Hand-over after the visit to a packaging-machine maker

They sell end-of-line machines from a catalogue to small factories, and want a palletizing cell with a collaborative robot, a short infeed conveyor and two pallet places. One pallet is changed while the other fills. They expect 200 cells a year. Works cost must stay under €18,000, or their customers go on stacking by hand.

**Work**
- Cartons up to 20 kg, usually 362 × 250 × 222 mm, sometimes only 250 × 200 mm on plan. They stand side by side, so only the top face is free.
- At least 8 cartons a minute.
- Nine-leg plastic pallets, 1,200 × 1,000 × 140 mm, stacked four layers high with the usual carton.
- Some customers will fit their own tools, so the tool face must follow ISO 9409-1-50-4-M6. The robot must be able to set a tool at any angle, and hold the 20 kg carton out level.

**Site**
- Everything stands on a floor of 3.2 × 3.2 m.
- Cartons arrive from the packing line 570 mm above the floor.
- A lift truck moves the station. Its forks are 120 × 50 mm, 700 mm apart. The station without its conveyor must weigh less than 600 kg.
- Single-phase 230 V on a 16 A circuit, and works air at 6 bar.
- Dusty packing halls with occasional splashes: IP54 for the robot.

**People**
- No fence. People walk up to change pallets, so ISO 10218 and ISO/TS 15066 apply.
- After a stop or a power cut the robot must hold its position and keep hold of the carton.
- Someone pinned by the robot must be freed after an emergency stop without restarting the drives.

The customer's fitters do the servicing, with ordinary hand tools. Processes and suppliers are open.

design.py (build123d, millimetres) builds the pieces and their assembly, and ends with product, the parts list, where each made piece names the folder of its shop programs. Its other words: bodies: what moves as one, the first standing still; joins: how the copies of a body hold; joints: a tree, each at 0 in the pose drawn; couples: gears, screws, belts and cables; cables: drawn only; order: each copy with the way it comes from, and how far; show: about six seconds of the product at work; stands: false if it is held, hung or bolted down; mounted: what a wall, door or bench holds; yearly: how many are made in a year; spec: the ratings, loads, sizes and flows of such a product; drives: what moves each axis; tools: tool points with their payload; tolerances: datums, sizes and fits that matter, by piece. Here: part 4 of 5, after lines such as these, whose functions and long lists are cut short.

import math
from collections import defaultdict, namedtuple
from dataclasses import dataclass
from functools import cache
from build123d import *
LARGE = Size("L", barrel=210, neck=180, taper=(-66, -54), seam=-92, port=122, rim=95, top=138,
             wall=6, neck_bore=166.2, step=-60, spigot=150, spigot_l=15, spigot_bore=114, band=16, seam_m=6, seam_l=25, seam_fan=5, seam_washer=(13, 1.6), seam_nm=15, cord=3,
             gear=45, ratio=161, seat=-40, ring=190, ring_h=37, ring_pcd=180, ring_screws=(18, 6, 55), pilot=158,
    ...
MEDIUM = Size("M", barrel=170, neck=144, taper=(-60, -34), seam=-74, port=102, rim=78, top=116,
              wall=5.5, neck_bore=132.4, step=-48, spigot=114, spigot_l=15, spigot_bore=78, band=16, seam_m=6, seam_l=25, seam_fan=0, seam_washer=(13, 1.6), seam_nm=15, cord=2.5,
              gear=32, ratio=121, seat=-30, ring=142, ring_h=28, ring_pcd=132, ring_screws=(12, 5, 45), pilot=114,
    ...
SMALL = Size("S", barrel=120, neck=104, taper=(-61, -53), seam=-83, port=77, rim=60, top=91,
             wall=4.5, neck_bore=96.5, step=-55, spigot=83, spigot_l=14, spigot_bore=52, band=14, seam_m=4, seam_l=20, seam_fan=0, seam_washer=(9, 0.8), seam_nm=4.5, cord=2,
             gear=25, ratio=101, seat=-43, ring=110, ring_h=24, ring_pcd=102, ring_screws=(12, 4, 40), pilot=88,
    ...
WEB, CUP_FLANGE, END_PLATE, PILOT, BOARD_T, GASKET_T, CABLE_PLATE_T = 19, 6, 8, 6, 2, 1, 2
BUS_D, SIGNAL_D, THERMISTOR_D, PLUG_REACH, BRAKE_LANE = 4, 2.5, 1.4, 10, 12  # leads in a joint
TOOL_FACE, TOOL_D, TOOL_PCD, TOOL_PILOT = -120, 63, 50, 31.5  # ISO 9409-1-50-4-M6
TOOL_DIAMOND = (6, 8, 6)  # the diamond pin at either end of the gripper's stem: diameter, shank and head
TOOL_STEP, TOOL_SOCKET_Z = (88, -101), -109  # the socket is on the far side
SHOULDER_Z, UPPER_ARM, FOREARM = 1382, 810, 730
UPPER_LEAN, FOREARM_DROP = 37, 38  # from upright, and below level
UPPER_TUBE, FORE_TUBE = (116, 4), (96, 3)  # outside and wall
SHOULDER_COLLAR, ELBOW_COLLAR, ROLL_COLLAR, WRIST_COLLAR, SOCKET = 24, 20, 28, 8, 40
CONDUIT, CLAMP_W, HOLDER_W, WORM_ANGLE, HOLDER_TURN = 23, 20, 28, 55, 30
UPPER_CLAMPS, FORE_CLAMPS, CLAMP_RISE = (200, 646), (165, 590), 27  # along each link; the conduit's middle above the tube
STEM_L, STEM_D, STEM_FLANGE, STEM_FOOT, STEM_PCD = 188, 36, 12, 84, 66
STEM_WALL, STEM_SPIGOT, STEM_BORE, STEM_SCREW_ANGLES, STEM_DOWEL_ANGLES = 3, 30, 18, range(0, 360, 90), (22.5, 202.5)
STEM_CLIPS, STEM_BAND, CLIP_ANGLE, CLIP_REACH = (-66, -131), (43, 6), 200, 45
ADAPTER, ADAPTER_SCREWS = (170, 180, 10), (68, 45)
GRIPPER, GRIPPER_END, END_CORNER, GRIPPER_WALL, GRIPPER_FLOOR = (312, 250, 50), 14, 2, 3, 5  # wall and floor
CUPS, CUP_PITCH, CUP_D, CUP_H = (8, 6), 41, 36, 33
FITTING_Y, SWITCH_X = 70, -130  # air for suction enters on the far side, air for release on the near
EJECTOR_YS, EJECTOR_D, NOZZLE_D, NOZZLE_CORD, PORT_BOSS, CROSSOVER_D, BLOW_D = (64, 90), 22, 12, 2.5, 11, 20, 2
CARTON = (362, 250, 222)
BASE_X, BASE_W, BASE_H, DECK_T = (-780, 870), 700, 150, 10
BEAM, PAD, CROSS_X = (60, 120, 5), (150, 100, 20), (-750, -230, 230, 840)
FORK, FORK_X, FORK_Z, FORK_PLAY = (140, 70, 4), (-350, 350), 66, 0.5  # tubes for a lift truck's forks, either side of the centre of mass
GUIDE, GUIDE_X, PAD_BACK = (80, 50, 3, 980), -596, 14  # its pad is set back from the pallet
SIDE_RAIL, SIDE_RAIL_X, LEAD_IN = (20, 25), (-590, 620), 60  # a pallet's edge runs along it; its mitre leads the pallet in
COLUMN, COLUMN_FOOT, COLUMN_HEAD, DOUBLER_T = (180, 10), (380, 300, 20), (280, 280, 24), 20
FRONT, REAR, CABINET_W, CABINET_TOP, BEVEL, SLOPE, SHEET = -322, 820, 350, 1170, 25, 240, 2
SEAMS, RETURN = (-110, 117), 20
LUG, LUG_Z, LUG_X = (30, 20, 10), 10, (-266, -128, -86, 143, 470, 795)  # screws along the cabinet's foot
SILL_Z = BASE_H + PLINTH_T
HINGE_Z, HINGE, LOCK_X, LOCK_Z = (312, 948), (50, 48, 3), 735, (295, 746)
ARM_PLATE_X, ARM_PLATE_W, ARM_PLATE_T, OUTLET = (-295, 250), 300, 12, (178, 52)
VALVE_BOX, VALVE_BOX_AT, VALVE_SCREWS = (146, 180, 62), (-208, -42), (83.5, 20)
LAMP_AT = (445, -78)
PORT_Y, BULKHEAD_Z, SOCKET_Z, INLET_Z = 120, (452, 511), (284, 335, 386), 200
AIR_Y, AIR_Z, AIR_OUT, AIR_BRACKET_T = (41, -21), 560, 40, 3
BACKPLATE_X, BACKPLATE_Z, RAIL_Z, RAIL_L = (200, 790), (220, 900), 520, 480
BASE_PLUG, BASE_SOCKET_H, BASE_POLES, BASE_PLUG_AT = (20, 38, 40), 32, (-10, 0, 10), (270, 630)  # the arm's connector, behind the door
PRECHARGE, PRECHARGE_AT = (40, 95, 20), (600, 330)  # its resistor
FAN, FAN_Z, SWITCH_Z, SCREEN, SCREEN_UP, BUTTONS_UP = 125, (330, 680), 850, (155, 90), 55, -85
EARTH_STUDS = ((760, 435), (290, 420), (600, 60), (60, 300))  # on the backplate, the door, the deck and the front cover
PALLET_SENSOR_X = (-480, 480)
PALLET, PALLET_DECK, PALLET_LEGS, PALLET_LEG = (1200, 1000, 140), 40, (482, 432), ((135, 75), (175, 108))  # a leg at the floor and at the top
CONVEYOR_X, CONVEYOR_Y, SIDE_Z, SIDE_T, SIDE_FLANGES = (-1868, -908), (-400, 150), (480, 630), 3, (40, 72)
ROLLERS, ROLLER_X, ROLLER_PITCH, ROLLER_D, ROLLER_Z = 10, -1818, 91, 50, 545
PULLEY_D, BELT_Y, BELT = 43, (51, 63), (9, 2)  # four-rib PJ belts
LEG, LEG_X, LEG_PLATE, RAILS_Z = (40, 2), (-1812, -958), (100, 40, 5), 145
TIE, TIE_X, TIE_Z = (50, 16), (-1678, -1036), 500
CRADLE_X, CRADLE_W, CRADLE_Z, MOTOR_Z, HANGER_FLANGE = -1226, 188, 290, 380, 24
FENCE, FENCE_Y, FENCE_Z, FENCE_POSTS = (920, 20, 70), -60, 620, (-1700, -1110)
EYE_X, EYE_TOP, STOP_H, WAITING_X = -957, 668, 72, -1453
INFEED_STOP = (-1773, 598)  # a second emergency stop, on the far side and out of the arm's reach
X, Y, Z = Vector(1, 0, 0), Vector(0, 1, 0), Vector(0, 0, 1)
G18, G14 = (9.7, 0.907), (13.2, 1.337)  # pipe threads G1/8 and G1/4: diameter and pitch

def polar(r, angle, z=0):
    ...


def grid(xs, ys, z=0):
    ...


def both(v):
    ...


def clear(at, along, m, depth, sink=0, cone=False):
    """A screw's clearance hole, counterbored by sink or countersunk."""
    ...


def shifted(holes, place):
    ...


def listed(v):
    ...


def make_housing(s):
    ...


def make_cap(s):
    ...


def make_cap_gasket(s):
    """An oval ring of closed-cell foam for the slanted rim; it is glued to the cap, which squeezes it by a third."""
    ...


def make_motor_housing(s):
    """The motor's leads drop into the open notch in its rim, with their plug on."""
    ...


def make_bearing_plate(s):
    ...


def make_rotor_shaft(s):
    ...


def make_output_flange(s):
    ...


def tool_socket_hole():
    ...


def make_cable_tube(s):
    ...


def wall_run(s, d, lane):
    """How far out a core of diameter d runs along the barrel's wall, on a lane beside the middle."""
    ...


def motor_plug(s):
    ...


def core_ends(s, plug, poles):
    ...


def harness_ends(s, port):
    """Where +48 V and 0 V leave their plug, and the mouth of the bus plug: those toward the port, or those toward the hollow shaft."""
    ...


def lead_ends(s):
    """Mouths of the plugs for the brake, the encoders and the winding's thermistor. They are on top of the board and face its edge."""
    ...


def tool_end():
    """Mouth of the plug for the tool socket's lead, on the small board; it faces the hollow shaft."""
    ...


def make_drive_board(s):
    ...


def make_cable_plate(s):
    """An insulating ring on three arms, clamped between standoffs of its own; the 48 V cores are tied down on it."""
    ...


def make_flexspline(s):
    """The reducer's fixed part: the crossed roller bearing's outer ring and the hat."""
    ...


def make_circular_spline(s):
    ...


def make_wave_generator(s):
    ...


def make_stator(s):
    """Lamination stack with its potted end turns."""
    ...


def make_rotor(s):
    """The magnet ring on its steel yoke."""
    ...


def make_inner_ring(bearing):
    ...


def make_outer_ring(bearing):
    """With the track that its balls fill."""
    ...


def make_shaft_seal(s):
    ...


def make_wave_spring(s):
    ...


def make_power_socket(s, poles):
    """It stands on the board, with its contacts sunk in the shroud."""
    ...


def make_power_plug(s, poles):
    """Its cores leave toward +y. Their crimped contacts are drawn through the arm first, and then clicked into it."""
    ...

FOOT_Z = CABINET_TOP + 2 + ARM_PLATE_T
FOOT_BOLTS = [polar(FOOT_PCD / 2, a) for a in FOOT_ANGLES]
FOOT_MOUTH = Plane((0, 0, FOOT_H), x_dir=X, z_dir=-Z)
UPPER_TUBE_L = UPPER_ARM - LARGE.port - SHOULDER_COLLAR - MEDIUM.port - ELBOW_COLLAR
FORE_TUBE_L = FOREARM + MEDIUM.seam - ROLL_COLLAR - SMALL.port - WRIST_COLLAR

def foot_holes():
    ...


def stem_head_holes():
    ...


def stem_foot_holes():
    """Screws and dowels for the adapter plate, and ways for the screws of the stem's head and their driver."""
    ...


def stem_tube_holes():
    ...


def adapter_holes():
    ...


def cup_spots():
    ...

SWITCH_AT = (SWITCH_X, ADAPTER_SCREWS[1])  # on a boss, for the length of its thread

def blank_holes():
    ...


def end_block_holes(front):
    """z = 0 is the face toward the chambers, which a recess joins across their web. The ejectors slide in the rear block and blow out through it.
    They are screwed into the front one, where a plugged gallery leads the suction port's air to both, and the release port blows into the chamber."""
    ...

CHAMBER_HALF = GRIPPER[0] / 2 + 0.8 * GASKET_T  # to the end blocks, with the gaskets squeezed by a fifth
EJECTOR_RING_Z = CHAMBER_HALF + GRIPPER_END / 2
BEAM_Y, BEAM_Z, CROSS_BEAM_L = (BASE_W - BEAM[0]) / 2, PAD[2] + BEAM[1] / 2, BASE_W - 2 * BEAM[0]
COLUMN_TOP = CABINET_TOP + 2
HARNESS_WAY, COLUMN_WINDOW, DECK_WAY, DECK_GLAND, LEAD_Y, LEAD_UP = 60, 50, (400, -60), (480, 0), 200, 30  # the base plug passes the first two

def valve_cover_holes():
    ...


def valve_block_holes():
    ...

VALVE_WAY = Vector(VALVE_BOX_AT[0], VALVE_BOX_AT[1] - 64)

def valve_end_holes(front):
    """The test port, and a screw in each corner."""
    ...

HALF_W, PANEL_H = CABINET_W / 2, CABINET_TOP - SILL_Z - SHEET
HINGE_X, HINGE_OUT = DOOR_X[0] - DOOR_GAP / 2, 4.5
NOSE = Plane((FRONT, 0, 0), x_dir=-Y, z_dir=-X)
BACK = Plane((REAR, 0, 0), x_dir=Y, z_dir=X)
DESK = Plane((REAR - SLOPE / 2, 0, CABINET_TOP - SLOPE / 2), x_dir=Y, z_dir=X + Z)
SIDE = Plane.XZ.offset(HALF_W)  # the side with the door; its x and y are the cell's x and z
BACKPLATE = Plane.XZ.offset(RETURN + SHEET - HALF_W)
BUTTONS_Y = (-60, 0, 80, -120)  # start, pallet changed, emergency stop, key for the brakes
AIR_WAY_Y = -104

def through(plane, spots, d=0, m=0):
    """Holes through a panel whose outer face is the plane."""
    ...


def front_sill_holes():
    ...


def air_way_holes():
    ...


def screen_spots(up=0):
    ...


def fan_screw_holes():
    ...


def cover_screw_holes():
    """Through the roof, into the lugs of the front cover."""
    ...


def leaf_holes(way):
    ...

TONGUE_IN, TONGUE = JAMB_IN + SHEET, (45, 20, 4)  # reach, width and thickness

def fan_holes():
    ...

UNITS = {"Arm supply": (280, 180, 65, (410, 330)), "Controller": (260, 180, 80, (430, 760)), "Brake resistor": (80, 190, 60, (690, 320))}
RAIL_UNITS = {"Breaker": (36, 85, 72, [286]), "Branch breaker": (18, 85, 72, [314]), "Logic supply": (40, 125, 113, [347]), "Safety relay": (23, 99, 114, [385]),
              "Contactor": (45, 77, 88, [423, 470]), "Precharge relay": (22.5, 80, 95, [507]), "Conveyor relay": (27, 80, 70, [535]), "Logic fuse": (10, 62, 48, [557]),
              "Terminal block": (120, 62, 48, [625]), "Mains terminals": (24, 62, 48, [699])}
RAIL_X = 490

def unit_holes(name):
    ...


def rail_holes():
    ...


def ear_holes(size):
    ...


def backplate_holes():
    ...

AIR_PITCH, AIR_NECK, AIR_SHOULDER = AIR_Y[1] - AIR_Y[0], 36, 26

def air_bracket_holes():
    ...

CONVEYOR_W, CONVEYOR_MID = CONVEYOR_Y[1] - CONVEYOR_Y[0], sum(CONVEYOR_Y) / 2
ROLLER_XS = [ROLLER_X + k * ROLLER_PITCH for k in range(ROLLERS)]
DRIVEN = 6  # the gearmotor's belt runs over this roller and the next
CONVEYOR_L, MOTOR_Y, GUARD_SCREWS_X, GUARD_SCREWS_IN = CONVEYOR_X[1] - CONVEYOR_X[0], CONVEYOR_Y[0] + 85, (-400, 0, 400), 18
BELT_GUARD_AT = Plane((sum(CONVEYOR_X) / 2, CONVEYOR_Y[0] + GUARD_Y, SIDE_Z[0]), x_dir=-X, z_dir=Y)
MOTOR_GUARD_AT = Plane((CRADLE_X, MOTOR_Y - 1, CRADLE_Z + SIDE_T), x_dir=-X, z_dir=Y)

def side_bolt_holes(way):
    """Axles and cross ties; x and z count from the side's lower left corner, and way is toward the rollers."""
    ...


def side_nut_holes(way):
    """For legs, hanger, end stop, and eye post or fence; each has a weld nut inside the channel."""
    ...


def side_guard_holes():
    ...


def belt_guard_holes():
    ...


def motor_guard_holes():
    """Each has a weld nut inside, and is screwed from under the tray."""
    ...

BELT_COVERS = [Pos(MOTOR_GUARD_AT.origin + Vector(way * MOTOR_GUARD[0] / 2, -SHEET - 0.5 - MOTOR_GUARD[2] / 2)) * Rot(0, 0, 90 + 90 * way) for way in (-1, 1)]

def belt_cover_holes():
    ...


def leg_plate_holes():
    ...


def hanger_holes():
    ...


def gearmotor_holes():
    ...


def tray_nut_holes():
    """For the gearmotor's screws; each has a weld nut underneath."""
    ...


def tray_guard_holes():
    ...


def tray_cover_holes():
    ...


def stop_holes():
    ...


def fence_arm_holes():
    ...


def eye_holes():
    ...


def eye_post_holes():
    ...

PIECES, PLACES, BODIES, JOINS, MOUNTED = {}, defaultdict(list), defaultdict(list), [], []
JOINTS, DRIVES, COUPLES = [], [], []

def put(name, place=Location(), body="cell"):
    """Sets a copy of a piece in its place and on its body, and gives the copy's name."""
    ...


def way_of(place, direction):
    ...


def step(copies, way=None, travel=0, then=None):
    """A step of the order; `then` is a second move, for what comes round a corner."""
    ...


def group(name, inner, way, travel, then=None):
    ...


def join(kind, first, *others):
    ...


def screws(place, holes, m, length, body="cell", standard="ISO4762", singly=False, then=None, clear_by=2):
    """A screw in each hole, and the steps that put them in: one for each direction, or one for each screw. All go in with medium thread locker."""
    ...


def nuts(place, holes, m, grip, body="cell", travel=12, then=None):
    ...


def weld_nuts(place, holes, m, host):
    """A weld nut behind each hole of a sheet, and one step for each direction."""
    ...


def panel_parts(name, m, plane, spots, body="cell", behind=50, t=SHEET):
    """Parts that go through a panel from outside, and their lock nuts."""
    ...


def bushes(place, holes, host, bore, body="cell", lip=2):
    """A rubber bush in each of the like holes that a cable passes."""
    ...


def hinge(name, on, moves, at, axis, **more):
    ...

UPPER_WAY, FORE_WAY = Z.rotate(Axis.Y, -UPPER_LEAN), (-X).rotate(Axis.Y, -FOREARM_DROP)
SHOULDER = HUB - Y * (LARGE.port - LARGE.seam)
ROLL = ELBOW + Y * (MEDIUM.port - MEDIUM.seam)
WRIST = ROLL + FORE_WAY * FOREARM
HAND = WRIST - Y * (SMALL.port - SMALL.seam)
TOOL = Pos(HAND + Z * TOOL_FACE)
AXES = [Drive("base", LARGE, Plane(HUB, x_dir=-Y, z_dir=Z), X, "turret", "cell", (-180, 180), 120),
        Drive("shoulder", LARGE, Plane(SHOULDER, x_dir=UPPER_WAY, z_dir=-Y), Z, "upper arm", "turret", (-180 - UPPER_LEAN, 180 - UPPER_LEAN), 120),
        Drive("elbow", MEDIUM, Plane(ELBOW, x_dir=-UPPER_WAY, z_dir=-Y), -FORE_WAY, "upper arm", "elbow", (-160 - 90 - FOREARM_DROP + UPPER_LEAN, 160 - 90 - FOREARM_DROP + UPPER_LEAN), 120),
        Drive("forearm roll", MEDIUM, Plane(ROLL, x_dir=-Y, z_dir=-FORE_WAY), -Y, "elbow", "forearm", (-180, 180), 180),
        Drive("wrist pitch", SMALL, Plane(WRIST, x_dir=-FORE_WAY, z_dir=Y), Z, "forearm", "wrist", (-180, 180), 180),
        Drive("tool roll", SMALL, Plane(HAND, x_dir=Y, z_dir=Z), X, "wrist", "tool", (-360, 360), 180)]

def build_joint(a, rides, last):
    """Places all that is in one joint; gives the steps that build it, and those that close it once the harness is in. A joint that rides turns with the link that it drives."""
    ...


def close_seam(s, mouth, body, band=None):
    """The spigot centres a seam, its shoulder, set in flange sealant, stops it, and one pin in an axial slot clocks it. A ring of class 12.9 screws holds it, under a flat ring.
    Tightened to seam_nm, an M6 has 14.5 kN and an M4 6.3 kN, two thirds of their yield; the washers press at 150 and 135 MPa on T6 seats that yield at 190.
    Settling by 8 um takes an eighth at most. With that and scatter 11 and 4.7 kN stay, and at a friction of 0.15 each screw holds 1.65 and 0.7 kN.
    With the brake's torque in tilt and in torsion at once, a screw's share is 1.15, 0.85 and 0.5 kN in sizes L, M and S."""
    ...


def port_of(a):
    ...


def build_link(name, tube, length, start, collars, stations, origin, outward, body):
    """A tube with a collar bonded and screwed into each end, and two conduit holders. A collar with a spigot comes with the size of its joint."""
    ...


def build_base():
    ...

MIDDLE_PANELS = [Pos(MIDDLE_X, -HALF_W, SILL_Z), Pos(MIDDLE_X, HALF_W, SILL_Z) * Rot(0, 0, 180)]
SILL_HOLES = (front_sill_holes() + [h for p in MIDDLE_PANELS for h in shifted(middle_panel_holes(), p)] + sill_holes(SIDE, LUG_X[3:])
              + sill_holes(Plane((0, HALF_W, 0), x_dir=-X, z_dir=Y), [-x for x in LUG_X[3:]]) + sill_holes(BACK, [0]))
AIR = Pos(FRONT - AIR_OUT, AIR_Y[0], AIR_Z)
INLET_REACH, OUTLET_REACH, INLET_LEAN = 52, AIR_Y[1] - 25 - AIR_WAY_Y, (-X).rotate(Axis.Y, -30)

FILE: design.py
def hang_door():
    """The door with its locks and hinges; the tongues are screwed on from inside."""
    side, door = SIDE.location, put("Door", SIDE, "door")
    stud = join("weld", put("Earth stud", side * Pos(*EARTH_STUDS[1], -SHEET) * Rot(180, 0, 0), "door"), door)
    inner, after, leaves = [step(door), step(stud, Y, 20)], [], []
    for z in HINGE_Z:
        place = side * Pos(HINGE_X, z)
        leaves.append([put("Frame leaf", place), put("Door leaf", place, "door")])
        inner += [step(leaves[-1], -Y, 10)] + screws(place, leaf_holes(1), 4, 10, "door", "ISO7380") + nuts(place, leaf_holes(1), 4, HINGE[2] + SHEET, "door")
        after += screws(place, leaf_holes(-1), 4, 10, standard="ISO7380") + nuts(place, leaf_holes(-1), 4, HINGE[2] + SHEET)
    for name, z in zip(("upper lock", "lower lock"), LOCK_Z[::-1]):
        place = side * Pos(LOCK_X, z)
        (body,), fitting = panel_parts("Lock body", 20, SIDE, [(LOCK_X, z)], "door")
        plug, behind = put("Lock plug", place, name), place * Pos(0, 0, -TONGUE_IN - TONGUE[2]) * Rot(180, 0, 0)
        fitting[0]["put"].append(plug)
        inner += fitting
        after += [step(put("Lock tongue", place, name), Y, 40), step(put("Washer M5", behind, name), Y, 40)] + screws(behind, [clear((0, 0, 1), -Z, 5, 1)], 5, 10, name)
        hinge(name, "door", name, place.position, Y, range=[0, 90], holds_by=[plug, body])
    hinge("door", "cell", "door", (HINGE_X, -HALF_W - HINGE_OUT, HINGE_Z[0]), -Z, range=[0, 170], after={"lower lock": 90, "upper lock": 90}, holds_by=leaves[0])
    return group("door", inner, -Y, 60) + after


def build_front():
    """The front cover is screwed on last, and draws off to open the bay round the column: its leads and its air tube have the slack for that.
    The four bulkheads and five of the six sockets are spares, for the user's own tools and sensors."""
    front = put("Front cover", Pos(0, 0, SILL_Z))
    lugs = [put("Lug", Plane(h.at - Z * (SHEET + LUG[2]), x_dir=X if h.at.Y else Y, z_dir=Z)) for h in cover_screw_holes()]
    stud = put("Earth stud", NOSE.location * Pos(*EARTH_STUDS[3], -SHEET) * Rot(180, 0, 0))
    join("weld", front, stud, *lugs)
    inner = [step(front), step(lugs, Z, 20), step(stud, X, 20)]

    regulator = [put("Air knob", AIR, "regulator"), put("Air unit", AIR)]
    hinge("regulator", "cell", "regulator", AIR.position, Z, holds_by=regulator)
    air = [step(regulator), step(put("Inlet elbow", AIR * Plane((0, 25, 0), x_dir=INLET_LEAN, z_dir=Y).location), Y, 15),
           step(put("Outlet elbow", AIR * Plane((0, AIR_PITCH - 25, 0), x_dir=X, z_dir=-Y).location), -Y, 15)]
    inner += bushes(Location(), air_way_holes(), front, 8.5)
    inner += [step(put("Air bracket", AIR), -X, 60)] + screws(AIR, air_bracket_holes()[1:], 5, 12, standard="ISO7380") + nuts(AIR, air_bracket_holes()[1:], 5, AIR_BRACKET_T + SHEET)
    inner += group("air unit", air, -Z, 60) + [step(put(f"Lock nut M{AIR_NECK}", AIR * Pos(0, 0, AIR_SHOULDER + AIR_BRACKET_T)), Z, 70)]
    for name, m, spots in (("Bulkhead", 16, grid(both(PORT_Y), BULKHEAD_Z)), ("Sensor socket", 12, grid(both(PORT_Y), SOCKET_Z)), ("Mains gland", 20, [(-PORT_Y, INLET_Z)])):
        inner += panel_parts(name, m, NOSE, spots)[1]
    return group("front cover", inner, -X, 250) + screws(Location(), front_sill_holes() + cover_screw_holes(), 5, 10, standard="ISO7380")


def build_cabinet():
    roof, frame, far = put("Roof", Pos(0, 0, SILL_Z)), put("Door frame", SIDE), put("Far panel", SIDE.offset(SHEET - CABINET_W))
    middles = [put("Middle panel", p) for p in MIDDLE_PANELS]
    plate_at = Pos(BACKPLATE_X[0], HALF_W - SHEET - RETURN, BACKPLATE_Z[0])
    jamb, backplate = put("Jamb", SIDE), put("Backplate", plate_at)
    join("weld", roof, frame, far, *middles)
    join("weld", frame, jamb)
    join("weld", far, backplate)
    far_side = [step(backplate), *weld_nuts(plate_at, backplate_holes(), 5, backplate), step(far, Y, 30)]
    inner = [step(roof), *weld_nuts(Location(), fan_screw_holes(), 5, roof), *group("far side", far_side, Y, 60), *group("door side", [step(frame), step(jamb, Y, 30)], -Y, 60),
             step(middles, -Z, 30), step(join("glue", put("Door seal", SIDE), jamb), -Y, 30)]
    inner.append(step(join("weld", put("Earth stud", BACKPLATE.location * Pos(EARTH_STUDS[0])), backplate), -Y, 20))

    for name, (_, _, _, middle) in UNITS.items():
        place = BACKPLATE.location * Pos(middle)
        inner += [step(put(name, place), -Y, 400)] + screws(place, unit_holes(name), 5, 10)
    for name, size, middle in (("Base socket", BASE_PLUG, BASE_PLUG_AT), ("Precharge resistor", PRECHARGE, PRECHARGE_AT)):
        place = BACKPLATE.location * Pos(middle)
        inner += [step(put(name, place), -Y, 400)] + screws(place, ear_holes(size), 5, 10)
    inner.append(step(join("snap", put("Base plug", BACKPLATE.location * Pos(*BASE_PLUG_AT, BASE_SOCKET_H)), "Base socket-1"), -Y, 400))
    rail_at = BACKPLATE.location * Pos(RAIL_X, RAIL_Z)
    rail = put("Rail", rail_at)
    clipped = [step(join("snap", put(name, BACKPLATE.location * Pos(x, RAIL_Z)), rail), -Y, 20) for name in RAIL_UNITS for x in RAIL_UNITS[name][3]]
    inner += group("rail", [step(rail), *clipped], -Y, 400) + screws(rail_at, rail_holes(), 5, 10)
    screen = DESK.location * Pos(0, SCREEN_UP)
    inner += [step(put("Touch screen", screen), -DESK.z_dir, 40)] + screws(screen, through(Plane.XY, screen_spots(), m=4), 4, 10, standard="ISO7380")
    for z in FAN_Z:
        inner += [step(put("Filter fan", BACK.location * Pos(0, z)), X, 60)] + screws(BACK.location * Pos(0, z), fan_holes(), 5, 12, standard="ISO7380")
    for name, m, plane, spots in (("Button", 22, DESK, [(y, BUTTONS_UP) for y in BUTTONS_Y[:2]]), ("Stop button", 22, DESK, [(BUTTONS_Y[2], BUTTONS_UP)]),
                                  ("Release switch", 22, DESK, [(BUTTONS_Y[3], BUTTONS_UP)]), ("Main switch", 22, BACK, [(0, SWITCH_Z)]), ("Lamp", 22, Plane.XY.offset(CABINET_TOP), [LAMP_AT])):
        inner += panel_parts(name, m, plane, spots)[1]
    order = group("cabinet", inner + hang_door(), Z, 1100) + screws(Location(), SILL_HOLES[len(front_sill_holes()):], 5, 10, standard="ISO7380")

    box = Pos(*VALVE_BOX_AT, FOOT_Z)
    order += [step(put("Arm plate", Pos(0, 0, COLUMN_TOP)), Z, 50), step(put("Conduit elbow", Pos(*OUTLET, FOOT_Z)), Z, 20), step(put("Valve block", box), Z, 20)]
    order += screws(box, valve_block_holes(), 4, 16)
    cover, high = put("Valve cover", box), (VALVE_BOX[2] - SHEET) / 2
    face = Plane(box.position + Vector(-VALVE_BOX[0] / 2, 0, high), x_dir=Y, z_dir=X)
    ends = [put("Valve front", face), put("Valve back", face.offset(VALVE_BOX[0] - SHEET))]
    join("weld", cover, ends[1])
    port = Plane(face.from_local_coords(valve_end_holes(True)[0].at), x_dir=-Y, z_dir=-X)
    inner = [step(cover), step(ends[1], X, 10), *weld_nuts(face.location, valve_end_holes(True)[1:], 5, cover), step(ends[0], -X, 10)]
    inner += screws(face.location, valve_end_holes(True)[1:], 5, 10, standard="ISO7380") + panel_parts("Test port", 16, port, [(0, 0)], behind=20)[1]
    return order + group("valve box", inner, Z, 70) + screws(box, valve_cover_holes(), 4, 10, standard="ISO7380")


GRIPPER_AT = TOOL * Pos(0, 0, -STEM_L - ADAPTER[2] - GRIPPER[2] / 2)
GRIP_Z = GRIPPER_AT.position.Z - GRIPPER[2] / 2 - CUP_H
END_BLOCKS = [GRIPPER_AT * Plane((way * CHAMBER_HALF, 0, 0), x_dir=way * Y, z_dir=way * X).location for way in (-1, 1)]


def build_gripper():
    on = lambda name, place: put(name, place, "tool")
    foot_at, tube_at = TOOL * Pos(0, 0, -STEM_L), TOOL * Pos(0, 0, STEM_FLANGE - STEM_L)
    head, tube, foot = on("Stem head", TOOL), on("Stem tube", tube_at), on("Stem foot", foot_at)
    join("glue", tube, head, foot)
    stem = [step(tube), step(head, Z, STEM_SPIGOT + 5), step(foot, -Z, STEM_SPIGOT + 5)] + screws(tube_at, stem_tube_holes(), 4, 10, "tool", "ISO10642")
    # The pin leaves with the stem, so that the flange's hole is free for the pin of a customer's tool.
    stem.append(step(join("press", on("Diamond pin", TOOL * Pos(TOOL_PCD / 2, 0, -TOOL_DIAMOND[1])), head), Z, 15))
    order = group("stem", stem, -Z, 20) + screws(TOOL, stem_head_holes()[:4], 6, 20, "tool", singly=True)
    for z in STEM_CLIPS:
        place = TOOL * Pos(0, 0, z) * Rot(0, 0, CLIP_ANGLE)
        liner, holder, band = (on(f"Stem {name}", place) for name in ("liner", "holder", "band"))
        join("clamp", liner, tube, band)
        order += [{"put": [liner], "in_place": "opened"}, step(holder, way_of(place, X), 20), {"put": [band], "in_place": "opened"}]

    inner = [step(on("Gripper body", GRIPPER_AT))]
    for way, name, place in zip((-1, 1), ("Front block", "Rear block"), END_BLOCKS):
        if way > 0:
            for k, y in enumerate(EJECTOR_YS):
                seat = GRIPPER_AT * Plane((0, y, 0), x_dir=-Z, z_dir=X).location
                rings = [step(on("Ejector seal", seat * Pos(0, 0, 0.3 * NOZZLE_CORD - CHAMBER_HALF)), -X, 25), {"put": [on("Ejector ring", seat * Pos(0, 0, EJECTOR_RING_Z))], "in_place": "opened"}]
                inner += group(f"ejector {k + 1}", [step(on("Ejector", seat)), *rings], X, 360)
        inner += [step(on("End gasket", place * Pos(0, 0, -0.8 * GASKET_T)), way * X, 30), step(on(name, place), way * X, 30)]
        inner += screws(place, end_block_holes(way < 0)[:6], 4, 20, "tool")
    *inlets, gallery = (h for h in shifted(end_block_holes(True), END_BLOCKS[0]) if h.m == G18[0])
    inner += screws(END_BLOCKS[0], blank_holes(), 4, 6, "tool", "ISO7380")
    inner += [step(on("Air plug", Plane(gallery.at, z_dir=Y)), Y, 10), step([on("Air fitting", Pos(h.at)) for h in inlets] + [on("Vacuum switch", GRIPPER_AT * Pos(*SWITCH_AT, GRIPPER[2] / 2))], Z, 10),
              step([on("Cup", GRIPPER_AT * Pos(p)) for p in cup_spots()], -Z, 10)]
    adapter = GRIPPER_AT * Pos(0, 0, GRIPPER[2] / 2)
    # The round dowel locates the plate; the diamond pin, relieved toward it, only clocks it.
    dowel_at, diamond_at = (foot_at * Rot(0, 0, a) * Pos(STEM_PCD / 2, 0) for a in STEM_DOWEL_ANGLES)
    top, pins = on("Adapter plate", adapter), [on("Tool dowel", dowel_at * Pos(0, 0, -6)), on("Diamond pin", diamond_at * Pos(0, 0, -TOOL_DIAMOND[1]))]
    inner += [step(join("press", top, *pins), Z, 10), step(pins, Z, 15)] + screws(adapter, adapter_holes()[:4], 6, 20, "tool")
    return order + group("gripper", inner, -Z, 20) + screws(foot_at, stem_foot_holes()[:4], 6, 20, "tool", singly=True)


UPPER_OUT, FORE_OUT = UPPER_WAY.cross(-Y).rotate(Axis((0, 0, 0), UPPER_WAY), -HOLDER_TURN), FORE_WAY.cross(-Y)  # toward the conduit


def build_arm():
    j1, j2, j3, j4, j5, j6 = AXES
    built = [build_joint(a, a in (j1, j2), a is j6) for a in AXES]
    joint = lambda k, way: group(f"{AXES[k].name} joint", built[k][0], way, 40)
    seam = lambda k: close_seam(AXES[k].size, port_of(AXES[k]), AXES[k].housing)
    in_port = lambda a: port_of(a) * Rot(180, 0, 0)

    foot_at = Pos(0, 0, FOOT_Z)
    order = [step(put("Arm foot", foot_at), Z, 40)] + screws(foot_at, foot_holes()[:len(FOOT_BOLTS)], 12, 50)
    order += joint(0, Z) + close_seam(LARGE, foot_at * FOOT_MOUTH.location, "cell")
    inner = build_link("Upper", UPPER_TUBE, UPPER_TUBE_L, in_port(j2) * Pos(0, 0, SHOULDER_COLLAR), [("Shoulder collar", in_port(j2), LARGE), ("Elbow collar", in_port(j3), MEDIUM)],
                          UPPER_CLAMPS, SHOULDER, UPPER_OUT, "upper arm")
    # The upper link is screwed to the shoulder on the bench, where a straight driver reaches all round its seam.
    order += group("shoulder and link", built[1][0] + group("upper link", inner, UPPER_WAY, 30) + seam(1), -Y, 40) + seam(0)
    order += joint(2, UPPER_WAY) + seam(2) + joint(3, Y) + seam(3)
    collar_at = Plane(ROLL - FORE_WAY * MEDIUM.seam, x_dir=j4.clock, z_dir=FORE_WAY).location
    inner = build_link("Forearm", FORE_TUBE, FORE_TUBE_L, collar_at * Pos(0, 0, ROLL_COLLAR), [("Roll collar", collar_at, None), ("Wrist collar", in_port(j5), SMALL)],
                                    FORE_CLAMPS, ROLL, FORE_OUT, "forearm")
    order += group("forearm link", inner, FORE_WAY, 30) + close_seam(MEDIUM, collar_at, "forearm", "Collar band")
    order += joint(4, FORE_WAY) + seam(4) + joint(5, -Y) + seam(5)
    return order + [closing for b in built for closing in b[1]] + build_gripper()


GEARMOTOR_AT, FAR_FACE = Pos(CRADLE_X, MOTOR_Y, MOTOR_Z), Plane((INFEED_STOP[0], CONVEYOR_Y[1], INFEED_STOP[1]), x_dir=X, z_dir=Y)
MOTOR_BELT = ((0, 0), (ROLLER_PITCH, 0), (CRADLE_X - ROLLER_XS[DRIVEN], MOTOR_Z - ROLLER_Z))


def build_conveyor():
    (near, far), half = CONVEYOR_Y, LEG[0] / 2
    corners = [(x, y, turn_by) for x in LEG_X for y, turn_by in ((near + half, 0), (far - half, 180))]
    legs = [put("Leg", Pos(x, y, LEG_PLATE[2])) for x, y, _ in corners]
    long = [join("weld", put("Long rail", Plane((LEG_X[0] + half, corners[k][1], RAILS_Z), x_dir=Y, z_dir=X)), legs[k], legs[k + 2]) for k in (0, 1)]
    cross = [join("weld", put("Cross rail", Plane((corners[k][0], near + LEG[0], RAILS_Z), x_dir=X, z_dir=Y)), legs[k], legs[k + 1]) for k in (0, 2)]
    tops = [Pos(x, y, SIDE_Z[0] - LEG_PLATE[2]) * Rot(0, 0, turn_by) for x, y, turn_by in corners]
    feet = [join("weld", put("Leg plate", Pos(x, y) * Rot(0, 0, turn_by)), leg) for (x, y, turn_by), leg in zip(corners, legs)]
    MOUNTED.extend(feet)
    order = [step(feet, Z, 30), step(legs, Z, 30), step(long, Z, 350), step(cross, Z, 350), step([join("weld", put("Leg plate", p), leg) for p, leg in zip(tops, legs)], Z, 20)]

    sides = [Pos(CONVEYOR_X[0], y, SIDE_Z[0]) for y in CONVEYOR_Y]
    across = lambda x, z: Plane((x, near + SIDE_T, z), x_dir=X, z_dir=Y)
    near_side, far_side, guard = put("Near side", sides[0]), put("Far side", sides[1]), put("Belt guard", BELT_GUARD_AT)
    bed = [step(near_side), *weld_nuts(sides[0], side_nut_holes(1), 6, near_side), step([put("Cross tie", across(x, TIE_Z)) for x in TIE_X], Y, 90)]
    rollers = []
    for k, x in enumerate(ROLLER_XS):
        rollers.append(put("Roller", across(x, ROLLER_Z), f"roller {k + 1}"))
        bed.append(step([put("Roller axle", across(x, ROLLER_Z)), rollers[-1]], Y, 90))
        hinge(f"roller {k + 1}", "cell", f"roller {k + 1}", (x, near, ROLLER_Z), Y)
    belts = [put("Motor belt" if k == DRIVEN else "Roller belt", Plane((x, near + BELT_Y[k % 2], ROLLER_Z), x_dir=X, z_dir=-Y)) for k, x in enumerate(ROLLER_XS[:-1])]
    bed += screws(sides[0], side_bolt_holes(1), 8, 16, standard="ISO4017") + [{"put": [b], "in_place": "wound"} for b in belts if b != belts[DRIVEN]]
    bed += group("belt guard", [step(guard), *weld_nuts(BELT_GUARD_AT.location, belt_guard_holes(), 5, guard)], Y, CONVEYOR_W)
    bed += screws(sides[0], side_guard_holes(), 5, 12, standard="ISO7380")
    button = panel_parts("Stop button", 22, FAR_FACE, [(0, 0)], t=SIDE_T)[1]
    bed += group("far channel", [step(far_side), *weld_nuts(sides[1], side_nut_holes(-1), 6, far_side), *button], Y, 90) + screws(sides[1], side_bolt_holes(-1), 8, 16, standard="ISO4017")
    order += group("roller bed", bed, Z, 30) + [each for p in tops for each in screws(p, leg_plate_holes(), 6, 16)]

    hangers = [Pos(CRADLE_X, near, SIDE_Z[0]), Pos(CRADLE_X, far, SIDE_Z[0]) * Rot(0, 0, 180)]
    cradle = Pos(CRADLE_X, CONVEYOR_MID, CRADLE_Z)
    tray, case, shaft = put("Motor tray", cradle), put("Gearmotor", GEARMOTOR_AT), put("Gearmotor shaft", GEARMOTOR_AT, "conveyor")
    inner, box = [step(tray), *weld_nuts(cradle, tray_nut_holes(), 6, tray)], put("Motor guard", MOTOR_GUARD_AT)
    inner += group("motor guard", [step(box), *weld_nuts(MOTOR_GUARD_AT.location, motor_guard_holes(), 5, box)], Z, 60)
    inner += screws(cradle, tray_guard_holes(), 5, 12, standard="ISO7380")
    inner += [step([case, shaft], Y, 50, Z * 220)] + screws(GEARMOTOR_AT, gearmotor_holes(), 6, 20)
    for place in hangers:
        washers = [put("Washer M8", Plane(h.at, z_dir=-h.along)) for h in shifted(hanger_holes()[2:], place)]
        inner += [step(put("Hanger", place), way_of(place, -Y), 50), step(washers, way_of(place, -Y), 10)] + screws(place * Pos(0, -1.6), hanger_holes()[2:], 8, 16, standard="ISO4017")
        inner += [each for h in hanger_holes()[2:] for each in nuts(place, [h], 8, 2 * SIDE_T, travel=HANGER_FLANGE, then=way_of(place, X * h.at.X))]
    order += group("conveyor drive", inner, -Z, 8, -Y * 600)
    order += [each for place in hangers for each in screws(place, hanger_holes()[:2], 6, 12, clear_by=SIDE_Z[0] - CRADLE_Z)]
    # An endless belt: it went over its two rollers with the others. With the tray raised it is led onto the pulley through the open sides, and the tray is drawn down
    order.append({"put": [belts[DRIVEN]], "in_place": "wound"})
    for k, place in enumerate(BELT_COVERS):
        cover = put("Belt cover", place)
        order += group(f"belt cover {k + 1}", [step(cover), *weld_nuts(place, belt_cover_holes(), 5, cover)], way_of(place, -X), 60)
    order += screws(cradle, tray_cover_holes(), 5, 12, standard="ISO7380")
    hinge("conveyor", "cell", "conveyor", GEARMOTOR_AT.position, Y)
    DRIVES.append({"joint": "conveyor", "by": [case, shaft], "rated": 17, "peak": 30, "speed": 560, "brake": False})
    COUPLES.append({"follows": f"roller {DRIVEN + 1}", "drive": "conveyor", "between": [rollers[DRIVEN], shaft], "belt": belts[DRIVEN]})
    for k in [*range(DRIVEN, ROLLERS - 1), *range(DRIVEN - 1, -1, -1)]:
        follower, driver = (k + 1, k) if k >= DRIVEN else (k, k + 1)
        COUPLES.append({"follows": f"roller {follower + 1}", "drive": f"roller {driver + 1}", "between": [rollers[follower], rollers[driver]], "belt": belts[k]})

    stop, post = Pos(CONVEYOR_X[1], CONVEYOR_MID, SIDE_Z[1]), Pos(EYE_X, near, EYE_TOP)
    order += [step(put("End stop", stop), X, 40)] + screws(stop, stop_holes(), 6, 12, standard="ISO7380")
    order += [step(put("Eye post", post), -Y, 40)] + screws(post, eye_post_holes()[:2], 6, 16, standard="ISO7380")
    order += [step(put("Photo eye", post * Pos(0, 18, 0)), Z, 10)] + screws(post * Pos(0, 18, 0), eye_holes(), 3, 16)
    arms = [Pos(x, far, SIDE_Z[1]) for x in FENCE_POSTS]
    inner = [step(put("Fence", Pos(sum(FENCE_POSTS) / 2, FENCE_Y + FENCE[1] / 2, FENCE_Z))), step([put("Fence arm", p) for p in arms], Y, 20)]
    inner += [each for p in arms for each in screws(p, fence_arm_holes()[2:], 5, 16, standard="ISO7380")]
    return order + group("fence", inner, Z, 60) + [each for p in arms for each in screws(p, fence_arm_holes()[:2], 6, 16, standard="ISO7380")]


def lay(name, body, at, way, travel):
    JOINTS.append({"name": body, "type": "slide", "on": "cell", "moves": body, "at": listed(at), "axis": listed(way), "range": [0, travel], "loose": True})
    return put(name, Pos(at), body)


ORDER = build_base() + build_cabinet() + build_front() + build_arm() + build_conveyor()

# What the cell works on: two pallets, a carton under the cups and the next one on the rollers.
# A pallet's deck lies against the side rail, and its three front legs against the guide's upper edge.
LEG_SLOPE = (PALLET_LEG[1][0] - PALLET_LEG[0][0]) / 2 / PALLET[2]
PALLET_X = round(GUIDE_X + GUIDE[0] / 2 + PALLET_LEGS[0] + PALLET_LEG[0][0] / 2 + LEG_SLOPE * (PAD[2] + GUIDE[1] - 2 * GUIDE[2] + 0.5), 1)
PALLET_Y, HELD_Z, FEED = BASE_W / 2 + SIDE_RAIL[0] + PALLET[1] / 2, GRIP_Z - CARTON[2], CONVEYOR_X[1] + 4 - WAITING_X - CARTON[0] / 2
PALLETS = [lay("Pallet", name, (PALLET_X, way * PALLET_Y, 0), X, PALLET[0]) for name, way in (("near pallet", -1), ("far pallet", 1))]
HELD, WAITING = put("Carton", Pos(HAND.X, HAND.Y, HELD_Z), "tool"), lay("Carton", "next carton", (WAITING_X, HAND.Y, ROLLER_Z + ROLLER_D / 2), X, FEED)
ORDER += [step(PALLETS, Z, 160), step(WAITING, Z, 100), step(HELD, -Z, 30)]

# ---------------------------------------------------------------- cables and hoses

CABLES = []
RED, BLUE, GREY, JET, PALE, VIOLET, EARTH, ORANGE, YELLOW = (f"{colour} rubber" for colour in ("#c0281e", "#1f4fb0", "#6f7377", "black", "#e9e6df", "#6a3fa0", "#9cc01e", "#d9731a", "#e6c419"))


def on_bodies(way):
    """A name among the points of a way says which body carries those that follow."""
    body, points = "cell", []
    for item in way:
        if isinstance(item, str):
            body = item
        else:
            points.append((body, Vector(item)))
    return points


def cable(d, finish, *way, bend=3.3):
    """Straight runs between the points, with a radius of `bend` diameters at each."""
    points = on_bodies(way)
    runs = [b - a for (_, a), (_, b) in zip(points, points[1:])]
    through = [(*points[0], runs[0])]
    for (body, corner), before, after in zip(points[1:], runs, runs[1:]):
        u, v = before.normalized(), after.normalized()
        angle = math.radians(u.get_angle(v))
        reach = max(bend * d * math.tan(angle / 2), min(3 * d, 0.2 * before.length, 0.2 * after.length))
        middle = [(body, corner + (v - u).normalized() * reach * math.tan(angle / 4), u + v)] if angle > 0.8 else []
        through += [(body, corner - u * reach, u), *middle, (body, corner + v * reach, v)]
    through.append((*points[-1], runs[-1]))
    CABLES.append({"d": d, "finish": finish, "through": [[body, listed(p), listed(u.normalized())] for body, p, u in through]})


def hose(d, finish, *way):
    """One curve that flows through all the points; two points close together set its direction."""
    points = on_bodies(way)
    runs = [b - a for (_, a), (_, b) in zip(points, points[1:])]
    ways = [u / u.length**2 + v / v.length**2 for u, v in zip(runs[:1] + runs, runs + runs[-1:])]
    CABLES.append({"d": d, "finish": finish, "through": [[body, listed(p), listed(u.normalized())] for (body, p), u in zip(points, ways)]})


def harness(d):
    """The two 48 V cores of diameter d and the bus cable, side by side: diameter, finish and offset of each."""
    half = d + BUS_D / 2 + 0.4
    return (d, RED, half - d / 2), (d, JET, half - 1.5 * d - 0.4), (BUS_D, VIOLET, BUS_D / 2 - half)


def core_way(a, k, port, d, side):
    """Core k of the harness from a joint's board outward: down beside the motor to the port, or down the hollow shaft."""
    s = a.size
    end = harness_ends(s, port)[k]
    if port:
        x = wall_run(s, d, end.Y)
        points = [end, (x, end.Y, end.Z), (x, end.Y, s.floor + s.ring_screws[1] + 2 * s.feed), (s.port + 8, side, 0)]
    else:
        points = [end, (0, side, end.Z), (0, side, s.tube_z[1] - 15)]
    return [a.frame.from_local_coords(Vector(p)) for p in points]


def wire_motor(a):
    """Each lead goes out toward the barrel's wall, up past the board's edge, and in to its terminal or plug on top."""
    s = a.size
    brake, encoder, thermistor = lead_ends(s)
    turns = lambda x: Vector(x, math.sqrt((s.stator / 2 - 3) ** 2 - x**2), s.stack[1] + s.turns / 2)
    leads = [(s.wire, ORANGE, turns(k * (s.wire + 0.5)), end) for k, end in zip((-1, 0, 1), core_ends(s, motor_plug(s), 3))]
    leads += [(THERMISTOR_D, PALE, turns(1.5 * s.wire + 1.5), thermistor), (SIGNAL_D, GREY, Vector(0, -s.nose / 2 - 11.5, s.brake_top + 5), encoder),
              (SIGNAL_D, BLUE, Vector(brake.X, -math.sqrt((s.brake / 2) ** 2 - brake.X**2), s.brake_top - 6), brake)]
    for d, finish, start, end in leads:
        corners = [Vector(p.X, math.copysign(wall_run(s, d, p.X), p.Y), p.Z) for p in (start, end)]
        cable(d, finish, a.housing, *(a.frame.from_local_coords(p) for p in (start, *corners, end)), bend=3.1)


def base_pole(k, dx, depth):
    """A point in line with the base connector's +48 V, 0 V or bus."""
    return BACKPLATE.from_local_coords((BASE_PLUG_AT[0] + dx, BASE_PLUG_AT[1] - BASE_POLES[k], depth))


def wire_joints():
    """The harness runs from board to board, each length in the gauge that the fuse before it protects. It lies on each axis, where it twists over the length of the hollow shaft."""
    for n, (before, a) in enumerate(zip([None] + AXES, AXES)):
        for k, (d, finish, side) in enumerate(harness((before or a).size.wire)):
            last = core_way(a, k, n > 1, d, side)[::-1]
            if before:
                first = core_way(before, k, n < 3, d, side)
                run, turn_to = (last[0] - first[-1]).normalized(), before.frame.y_dir + a.frame.y_dir
                centre = (first[-1] - before.frame.y_dir * side + last[0] - a.frame.y_dir * side) / 2
                twist = [] if turn_to.length > 1.9 else [centre + (turn_to if turn_to.length > 0.5 else run.cross(a.frame.y_dir)).normalized() * side]
                cable(d, finish, before.housing, *first, a.housing, *twist, *last, bend=3.1)
            else:
                start, z = base_pole(k, 0, BASE_SOCKET_H + BASE_PLUG[2]), BASE_PLUG_AT[1] + side  # from the base plug through the column's window
                cable(d, finish, start, (start.X, 0, start.Z), (COLUMN[0] / 2 + 60, 0, z), (side, 0, z), (side, 0, FOOT_Z), a.housing, *last, bend=3.1)
        wire_motor(a)

    # The tool socket's pigtail, and the vacuum switch's cord, which is tied to the stem's bands and unplugs with the gripper
    hand, socket, plug = AXES[-1], HAND + tool_socket_hole().at, tool_end()
    cable(3, GREY, hand.housing, *(hand.frame.from_local_coords(p) for p in (plug, Z * plug.Z)), "tool", HAND + Z * TOOL_SOCKET_Z, socket - Y * 10, bend=3.1)
    switch = (GRIPPER_AT * Pos(SWITCH_AT[0] + 13, SWITCH_AT[1], GRIPPER[2] / 2 + 5)).position
    ties = [TOOL.position + Vector(0, STEM_BAND[0] / 2 + 3.5, z) for z in (STEM_CLIPS[0] + 20, STEM_CLIPS[1] - 20)]
    cable(4, GREY, "tool", socket + Y * 10, socket + Y * 30, socket + Vector(0, 30, -28), *ties, (switch.X + 45, switch.Y, switch.Z + 22), switch + X * 16, switch)


def screw_terminal(name, way, dx=0, depth=0.5, copy=0):
    """A terminal on top of a unit on the rail (way 1) or under it (-1), and the way out of it."""
    _, h, d, xs = RAIL_UNITS[name]
    return BACKPLATE.from_local_coords((xs[copy] + dx, RAIL_Z + way * h / 2, 4 + depth * (d - 18))), Z * way


def strip(name, dx):
    """A terminal on the front of a unit on the backplate, and the way out of it."""
    _, h, d, (x, z) = UNITS[name]
    return BACKPLATE.from_local_coords((x + dx, z + h / 2 - 19, d)), -Y


def behind(plane, spot, depth):
    return plane.from_local_coords((*spot, -depth)), -plane.z_dir


def link(d, finish, a, b, out=(30, 30), via=()):
    """A wire between two terminals, which it leaves squarely."""
    cable(d, finish, a[0], a[0] + a[1] * out[0], *via, b[0] + b[1] * out[1], b[0])

def wire_cabinet():
    top = lambda *words, **more: screw_terminal(words[0], 1, *words[1:], **more)
    under = lambda *words, **more: screw_terminal(words[0], -1, *words[1:], **more)

    def bridge(d, finish, a, b, clear_by):
        """Over or under the rail's units."""
        z = RAIL_Z + a[1].Z * clear_by
        link(d, finish, a, b, (abs(z - a[0].Z), abs(z - b[0].Z)))

    # Mains
    gland, switch, landing = Vector(FRONT, PORT_Y, INLET_Z), behind(BACK, (0, SWITCH_Z), 45)[0], top("Mains terminals")[0].X
    cable(10, JET, (-1500, 330, 5), (-900, 200, 5), (-810, PORT_Y + 20, BASE_H + 12), (-560, PORT_Y, BASE_H + 5.5), gland - X * 70, gland + X * 480, (330, -40, INLET_Z), (landing, -40, INLET_Z),
          (landing, -40, RAIL_Z), BACKPLATE.from_local_coords((landing, RAIL_Z, RAIL_UNITS["Mains terminals"][2])), bend=3.5)
    link(8, JET, top("Mains terminals", 3), (switch + Vector(0, -5, -5), -X), (70, 73))
    link(8, JET, (switch + Vector(0, 5, 5), -X), top("Breaker", 0, 0.6), (90, 90), [(685, 5, 652.5)])
    link(7, JET, under("Breaker", -9), strip("Arm supply", -125), (28, 75), [(277, 13, 449.5)])
    bridge(5, JET, top("Breaker", -12, 0.15), top("Branch breaker", 0, 0.15), 65)
    bridge(5, JET, under("Branch breaker", 0, 0.25), under("Logic supply", 10, 0.15), 85)
    bridge(5, JET, under("Branch breaker", 0, 0.8), under("Safety relay", -6, 0.5), 95)
    bridge(5, JET, top("Safety relay", 6, 0.15), top("Conveyor relay", -6, 0.3), 75)
    bridge(5, JET, top("Conveyor relay", 6, 0.1), top("Mains terminals", -7, 0.15), 70)
    link(4, EARTH, under("Terminal block", 52, 0.9), (BACKPLATE.from_local_coords((*EARTH_STUDS[0], 14)), -Y), (54, 50))
    link(4, EARTH, under("Terminal block", 44, 0.9), behind(SIDE, EARTH_STUDS[1], SHEET + 14), (35, 30), [(640, 20, 440), (215, -60, 440), (215, -120, 330), "door"])
    link(4, EARTH, under("Terminal block", 36, 0.9), (Vector(*EARTH_STUDS[2], BASE_H + 14), Z), (22, 220))
    link(4, EARTH, top("Terminal block", 5, 0.9), behind(NOSE, EARTH_STUDS[3], SHEET + 14), (30, 40), [(600, -20, 600), (480, -125, 560), (-200, -125, 330)])
    # 48 V
    link(LARGE.feed, RED, strip("Arm supply", 15), under("Contactor", -10, 0.9), (40, 30))
    bridge(LARGE.feed, RED, top("Contactor", -10, 0.9), top("Contactor", -10, 0.9, copy=1), 62)
    bridge(LARGE.feed, RED, under("Contactor", -10, 0.9, copy=1), under("Terminal block", -50, 0.5), 68)
    link(LARGE.feed, JET, strip("Arm supply", 120), under("Terminal block", -38, 0.9), (50, 20))
    link(3, RED, strip("Arm supply", 100), under("Logic fuse", 0, 0.95), (30, 20))
    link(3, RED, top("Logic fuse", 0, 0.95), strip("Controller", 70), (40, 28), [(545, 40, 640)])
    for finish, dx in ((RED, -10), (JET, 10)):
        link(4.5, finish, under("Terminal block", 15 + dx, 0.5), strip("Brake resistor", dx), (30, 25), [(670 + dx, 70, 440)])
    for k, finish in enumerate((RED, JET)):
        start = top("Terminal block", -50 + 12 * k, 0.78 - 0.23 * k)[0]
        end = base_pole(k, BASE_PLUG[0] / 2, BACKPLATE.origin.Y - start.Y)
        cable(LARGE.feed, finish, start, (start.X, start.Y, end.Z), end)
    link(BUS_D, VIOLET, (base_pole(2, BASE_PLUG[0] / 2, 12), X), strip("Controller", -115), (35, 20), [base_pole(2, 45, 100)])
    # Precharge: the timer's instant contact and the resistor lie across the second contactor
    bridge(3, RED, top("Contactor", -10, 0.6, copy=1), top("Precharge relay", -6, 0.55), 55)
    for end, dx, depth in ((under("Precharge relay", 6, 0.08), -10, 10), (under("Terminal block", -15, 0.2), 10, 10)):
        lead = BACKPLATE.from_local_coords((PRECHARGE_AT[0] + dx, PRECHARGE_AT[1] + PRECHARGE[1] / 2, depth))
        link(3, RED, end, (lead, Z), (45, 57.5) if dx < 0 else (30, 30))
    # The brakes' 48 V: through the auxiliary contacts of both contactors, which the release switch bridges
    bridge(3, ORANGE, top("Logic fuse", 0, 0.7), top("Contactor", 17, 0.5, copy=1), 64)
    bridge(3, ORANGE, under("Contactor", 17, 0.05, copy=1), under("Contactor", 17, 0.05), 55)
    link(3, ORANGE, top("Contactor", 17, 0.6), strip("Controller", 10), (45, 20), [(440, 53, 660)])
    link(4, ORANGE, behind(DESK, (BUTTONS_Y[3], BUTTONS_UP), 40), top("Contactor", 17, 0.95, copy=1), (40, 50), [(600, -60, 700), (487, 40, 630)])
    # 24 V and the stop circuit
    bridge(4, BLUE, top("Logic supply", 10, 0.3), top("Terminal block", -20, 0.3), 84)
    bridge(4, BLUE, top("Logic supply", 4, 0.7), top("Safety relay", -6, 0.7), 80)
    link(5, BLUE, top("Logic supply", -8, 0.95), strip("Controller", -100), (40, 28))
    bridge(3, BLUE, under("Safety relay", 5, 0.2), under("Contactor", 12, 0.27), 66)
    bridge(3, BLUE, under("Safety relay", 5, 0.35), under("Precharge relay", 0, 0.44), 66)
    bridge(3, BLUE, under("Precharge relay", 0, 0.25), under("Contactor", 12, 0.27, copy=1), 55)
    link(4, GREY, top("Safety relay", 6, 0.95), strip("Controller", -40), (40, 28))
    link(3, BLUE, top("Conveyor relay", 0, 0.95), strip("Controller", 100), (40, 28), [(530, 45, 640)])
    link(5, YELLOW, behind(DESK, (BUTTONS_Y[2], BUTTONS_UP), 40), top("Safety relay", 0, 0.5), (40, 55), [(660, 80, 625)])
    for z, dx in zip(FAN_Z, (25, 35)):
        link(3, BLUE, behind(BACK, (54, z + 54), 50), top("Terminal block", dx + 10, 0.9), (20, 40), [(750, 54, 591)])
    # Operator's desk, lamp and valves
    for dx, end in ((120, behind(DESK, (0, SCREEN_UP), 36)), (112, behind(DESK, (BUTTONS_Y[1], BUTTONS_UP), 40)), (86, behind(DESK, (BUTTONS_Y[0], BUTTONS_UP), 40)),
                    (30, behind(Plane.XY.offset(CABINET_TOP), LAMP_AT, 36))):
        link(4, GREY, end, strip("Controller", dx), (30, 45))
    box, way_up = Vector(*VALVE_BOX_AT, FOOT_Z), Vector(VALVE_WAY.X, VALVE_WAY.Y, FOOT_Z)
    link(4, GREY, (box + Vector(-12, -28, 42), -Y), strip("Controller", -85), (38, 120), [way_up + Vector(-8, -8, -150), (-150, -130, 1000), (180, -130, 900)])
    # Sensors and the conveyor's motor
    deck, z = Vector(*DECK_WAY), BEAM_Z + LEAD_UP
    for k, (x, way) in enumerate((x, way) for x in PALLET_SENSOR_X for way in (-1, 1)):
        lane, end = deck + polar(9, (225, 135, 315, 45)[k]), strip("Controller", -30 + 8 * k)[0]
        run = [(x, way * (LEAD_Y + 5), z), (330, way * (LEAD_Y + 5), z)] if x < 0 else [(x, way * (LEAD_Y - 50), z)]
        cable(4, JET, (x, way * (BASE_W / 2 - 40), z), *run, lane + Z * z, lane + Z * 700, (end.X, lane.Y, end.Z), end)
    up_leg, on_fork = (LEG_X[0] + LEG[0] / 2 + 5, CONVEYOR_Y[0] + LEG[0] + 5), FORK_Z + FORK[1] / 2 + 3.6
    start, way_down, terminals = under("Mains terminals")[0], Vector(DECK_GLAND), GEARMOTOR_AT.position + Vector(-71, 165, -32)
    cable(7, JET, start, start - Z * 36, (start.X, 0, start.Z - 36), way_down + Z * 300, way_down + Z * on_fork, (318, LEAD_Y - 6, on_fork), (280, LEAD_Y - 4, z), (BASE_X[0] - 50, LEAD_Y - 4, z), (-940, 215, 4), (-1600, 190, 4),
          (*up_leg, 4), (*up_leg, 345), (-1520, -250, 285), (-1400, -250, 290), terminals + Vector(-80, 0, 32), terminals + Vector(-21, 0, 32))
    button, relay = behind(FAR_FACE, (0, 0), 40)[0], top("Safety relay", -6, 0.95)[0]
    cable(5, YELLOW, button, button - Y * 20, (button.X, button.Y - 20, 3), (-1600, 215, 3), (-950, 240, 3), (BASE_X[0] - 50, LEAD_Y + 1, z + 5.5), (315, LEAD_Y + 1, z + 5.5),
          deck + Z * (z + 5.5), deck + Z * 600, (relay.X, relay.Y, 600), relay)
    socket, eye = Vector(FRONT, PORT_Y, SOCKET_Z[0]), Vector(EYE_X, CONVEYOR_Y[0] + 7, EYE_TOP + 5.5)
    link(4, GREY, (socket + X * 14, X), strip("Controller", -125), (450, 40), [(200, 33, 500)])
    hose(4, GREY, socket - X * 9, socket - X * 40, (-470, PORT_Y, 225), (-560, PORT_Y - 12, BASE_H + 16), (-640, PORT_Y - 25, BASE_H + 4), (-770, 65, BASE_H + 9), (-825, 30, 110), (-880, -100, 5), (-950, -440, 3), (-965, -440, 130), (-925, -415, 290),
         (EYE_X + 5, -412, 480), eye + Vector(0, -26, -40), eye + Vector(0, -14, -1), eye)


def lay_air():
    """From the works' line through the air unit and the valves, then in the conduit along the arm: one tube to the ejectors, one for release."""
    inlet = AIR.position + Y * (25 + INLET_REACH)
    hose(8, PALE, inlet + INLET_LEAN * 12, inlet + INLET_LEAN * 40, (-500, inlet.Y + 8, 400), (-610, inlet.Y + 30, 215), (-790, inlet.Y + 70, BASE_H + 8), (-900, 270, 5), (-1400, 400, 4))
    box, way_up, outlet = Vector(*VALVE_BOX_AT, FOOT_Z), Vector(VALVE_WAY.X, VALVE_WAY.Y), Vector(*OUTLET, FOOT_Z - ARM_PLATE_T)
    cable(8, PALE, (FRONT - AIR_OUT + 12, AIR_WAY_Y, AIR_Z), (FRONT + 45, AIR_WAY_Y, AIR_Z), way_up + Vector(-8, 6, 900), way_up + Vector(-8, 6, FOOT_Z + 16), box + Vector(-8, -30, 16), bend=3)
    port = box + Vector(14 - VALVE_BOX[0] / 2, 21, VALVE_BOX[2] / 2 + 3)
    cable(8, PALE, port, port + X * 30)
    for k in (-1, 1):
        lane, end = way_up + Vector(6, 6 * k - 2), outlet + Y * 4.2 * k
        cable(8, PALE, box + Vector(14 + 4.2 * k, -28, 33 - 9 * k), lane + Z * (FOOT_Z + 33 - 9 * k), lane + Z * (1080 + 8 * k), (-130, -126 + 10 * k, 1050), (150, -126 + 10 * k, 1050), end - Z * (100 + 8 * k), end + Z * 12, bend=3)

    def holders(origin, way, outward, tube, stations):
        return [origin + outward * (tube[0] / 2 + CLAMP_RISE) + way * (d + side) for d in stations for side in (-15, 15)]

    start, clips = outlet + Vector(26, 0, ARM_PLATE_T + 14), TOOL.position + polar(CLIP_REACH, CLIP_ANGLE)
    mouth = clips + Z * (STEM_CLIPS[1] - 15)
    # The first loop is 1280 long: with the base at the end of its range, the taut way round the turret is 980.
    hose(CONDUIT, JET, start, start + X * 20, (435, 180, 1185), (520, 160, 1185), (565, 95, 1210), "turret", (555, 35, 1245), (470, -30, 1300), (325, -95, 1390), "upper arm", (40, -255, 1528),
         *holders(SHOULDER, UPPER_WAY, UPPER_OUT, UPPER_TUBE, UPPER_CLAMPS), (-371, -250, 2087), "elbow", (-377, -159, 2170), (-484, -70, 2230), (-565, -45, 2165), "forearm", (-612, -38, 2071),
         *holders(ROLL, FORE_WAY, FORE_OUT, FORE_TUBE, FORE_CLAMPS), (-1155, -70, 1640), "wrist", (-1317, -168, 1559), (-1292, -272, 1535), (-1194, -300, 1530), "tool", (-1133, -268, 1508),
         *(clips + Z * (z + side) for z in STEM_CLIPS for side in (15, -15)))
    for out in (-1, 1):
        fitting, aside = END_BLOCKS[0].position + Vector(-GRIPPER_END / 2, FITTING_Y * out, GRIPPER[2] / 2 + 6), Y * 4.5 * out
        hose(8, PALE, "tool", mouth + aside + Z * 6, mouth + aside + Vector(-3, 2 * out, -7), mouth + Vector(-22, 57 * out, -30),
             fitting + Vector(45, 26 * out, 50), fitting + Vector(16, 17 * out, 49), fitting + Z * 16, fitting)


wire_joints()
wire_cabinet()
lay_air()


def pose(x, y, z, heading=0, tilt=0):
    """The six axes' angles that put the underside of the held carton there, turned by heading and swung out by tilt."""
    reach, rise = math.sqrt(x * x + y * y - HAND.Y**2), z - HELD_Z + WRIST.Z - SHOULDER_Z
    span = math.hypot(reach, rise)
    corner = lambda a, b: math.degrees(math.acos((a * a + span * span - b * b) / (2 * a * span)))
    slope, base = math.degrees(math.atan2(rise, reach)), (math.degrees(math.atan2(y, x) - math.atan2(HAND.Y, -reach)) + 180) % 360 - 180
    shoulder, pitch = 90 - slope - corner(UPPER_ARM, FOREARM) - UPPER_LEAN, corner(FOREARM, UPPER_ARM) - slope - FOREARM_DROP
    return {a.name: round(angle, 2) for a, angle in zip(AXES, (base, shoulder, pitch - shoulder, tilt, pitch, heading - base))}


def feed(share):
    """The next carton runs toward the end stop, as fast as the rollers' rims."""
    return {"next carton": round(share * FEED), "conveyor": round(math.degrees(share * FEED / (ROLLER_D / 2)))}


SET_DOWN = (PALLET_X + PALLET[0] / 2 - CARTON[0] / 2 - 20, -PALLET_Y - 150)  # the first carton of a layer

if __name__ == "__main__":
    assembly = Compound(children=[
        *[place * make_housing(LARGE) for place in PLACES["Housing L"]],  # Housing L
        *[place * make_cap(LARGE) for place in PLACES["Cap L"]],  # Cap L
        *[place * make_cap_gasket(LARGE) for place in PLACES["Cap gasket L"]],  # Cap gasket L
        *[place * make_motor_housing(LARGE) for place in PLACES["Motor housing L"]],  # Motor housing L
        *[place * make_bearing_plate(LARGE) for place in PLACES["Bearing plate L"]],  # Bearing plate L
        *[place * make_output_flange(LARGE) for place in PLACES["Output flange L"]],  # Output flange L
        *[place * make_cable_tube(LARGE) for place in PLACES["Cable tube L"]],  # Cable tube L
        *[place * make_rotor_shaft(LARGE) for place in PLACES["Rotor shaft L"]],  # Rotor shaft L
        *[place * make_drive_board(LARGE) for place in PLACES["Drive board L"]],  # Drive board L
        *[place * make_power_socket(LARGE, 2) for place in PLACES["Power socket L"]],  # Power socket L
        *[place * make_power_plug(LARGE, 2) for place in PLACES["Power plug L"]],  # Power plug L
        *[place * make_power_socket(LARGE, 3) for place in PLACES["Motor socket L"]],  # Motor socket L
        *[place * make_power_plug(LARGE, 3) for place in PLACES["Motor plug L"]],  # Motor plug L
        *[place * make_cable_plate(LARGE) for place in PLACES["Cable plate L"]],  # Cable plate L
        *[place * make_flexspline(LARGE) for place in PLACES["Flexspline L"]],  # Flexspline L
        *[place * make_circular_spline(LARGE) for place in PLACES["Circular spline L"]],  # Circular spline L
        *[place * make_wave_generator(LARGE) for place in PLACES["Wave generator L"]],  # Wave generator L
        *[place * make_stator(LARGE) for place in PLACES["Stator L"]],  # Stator L
        *[place * make_rotor(LARGE) for place in PLACES["Rotor L"]],  # Rotor L
        *[place * make_inner_ring(LARGE.bearing) for place in PLACES["Bearing inner ring L"]],  # Bearing inner ring L
        *[place * make_outer_ring(LARGE.bearing) for place in PLACES["Bearing outer ring L"]],  # Bearing outer ring L
        *[place * make_shaft_seal(LARGE) for place in PLACES["Shaft seal L"]],  # Shaft seal L
        *[place * make_wave_spring(LARGE) for place in PLACES["Wave spring L"]],  # Wave spring L
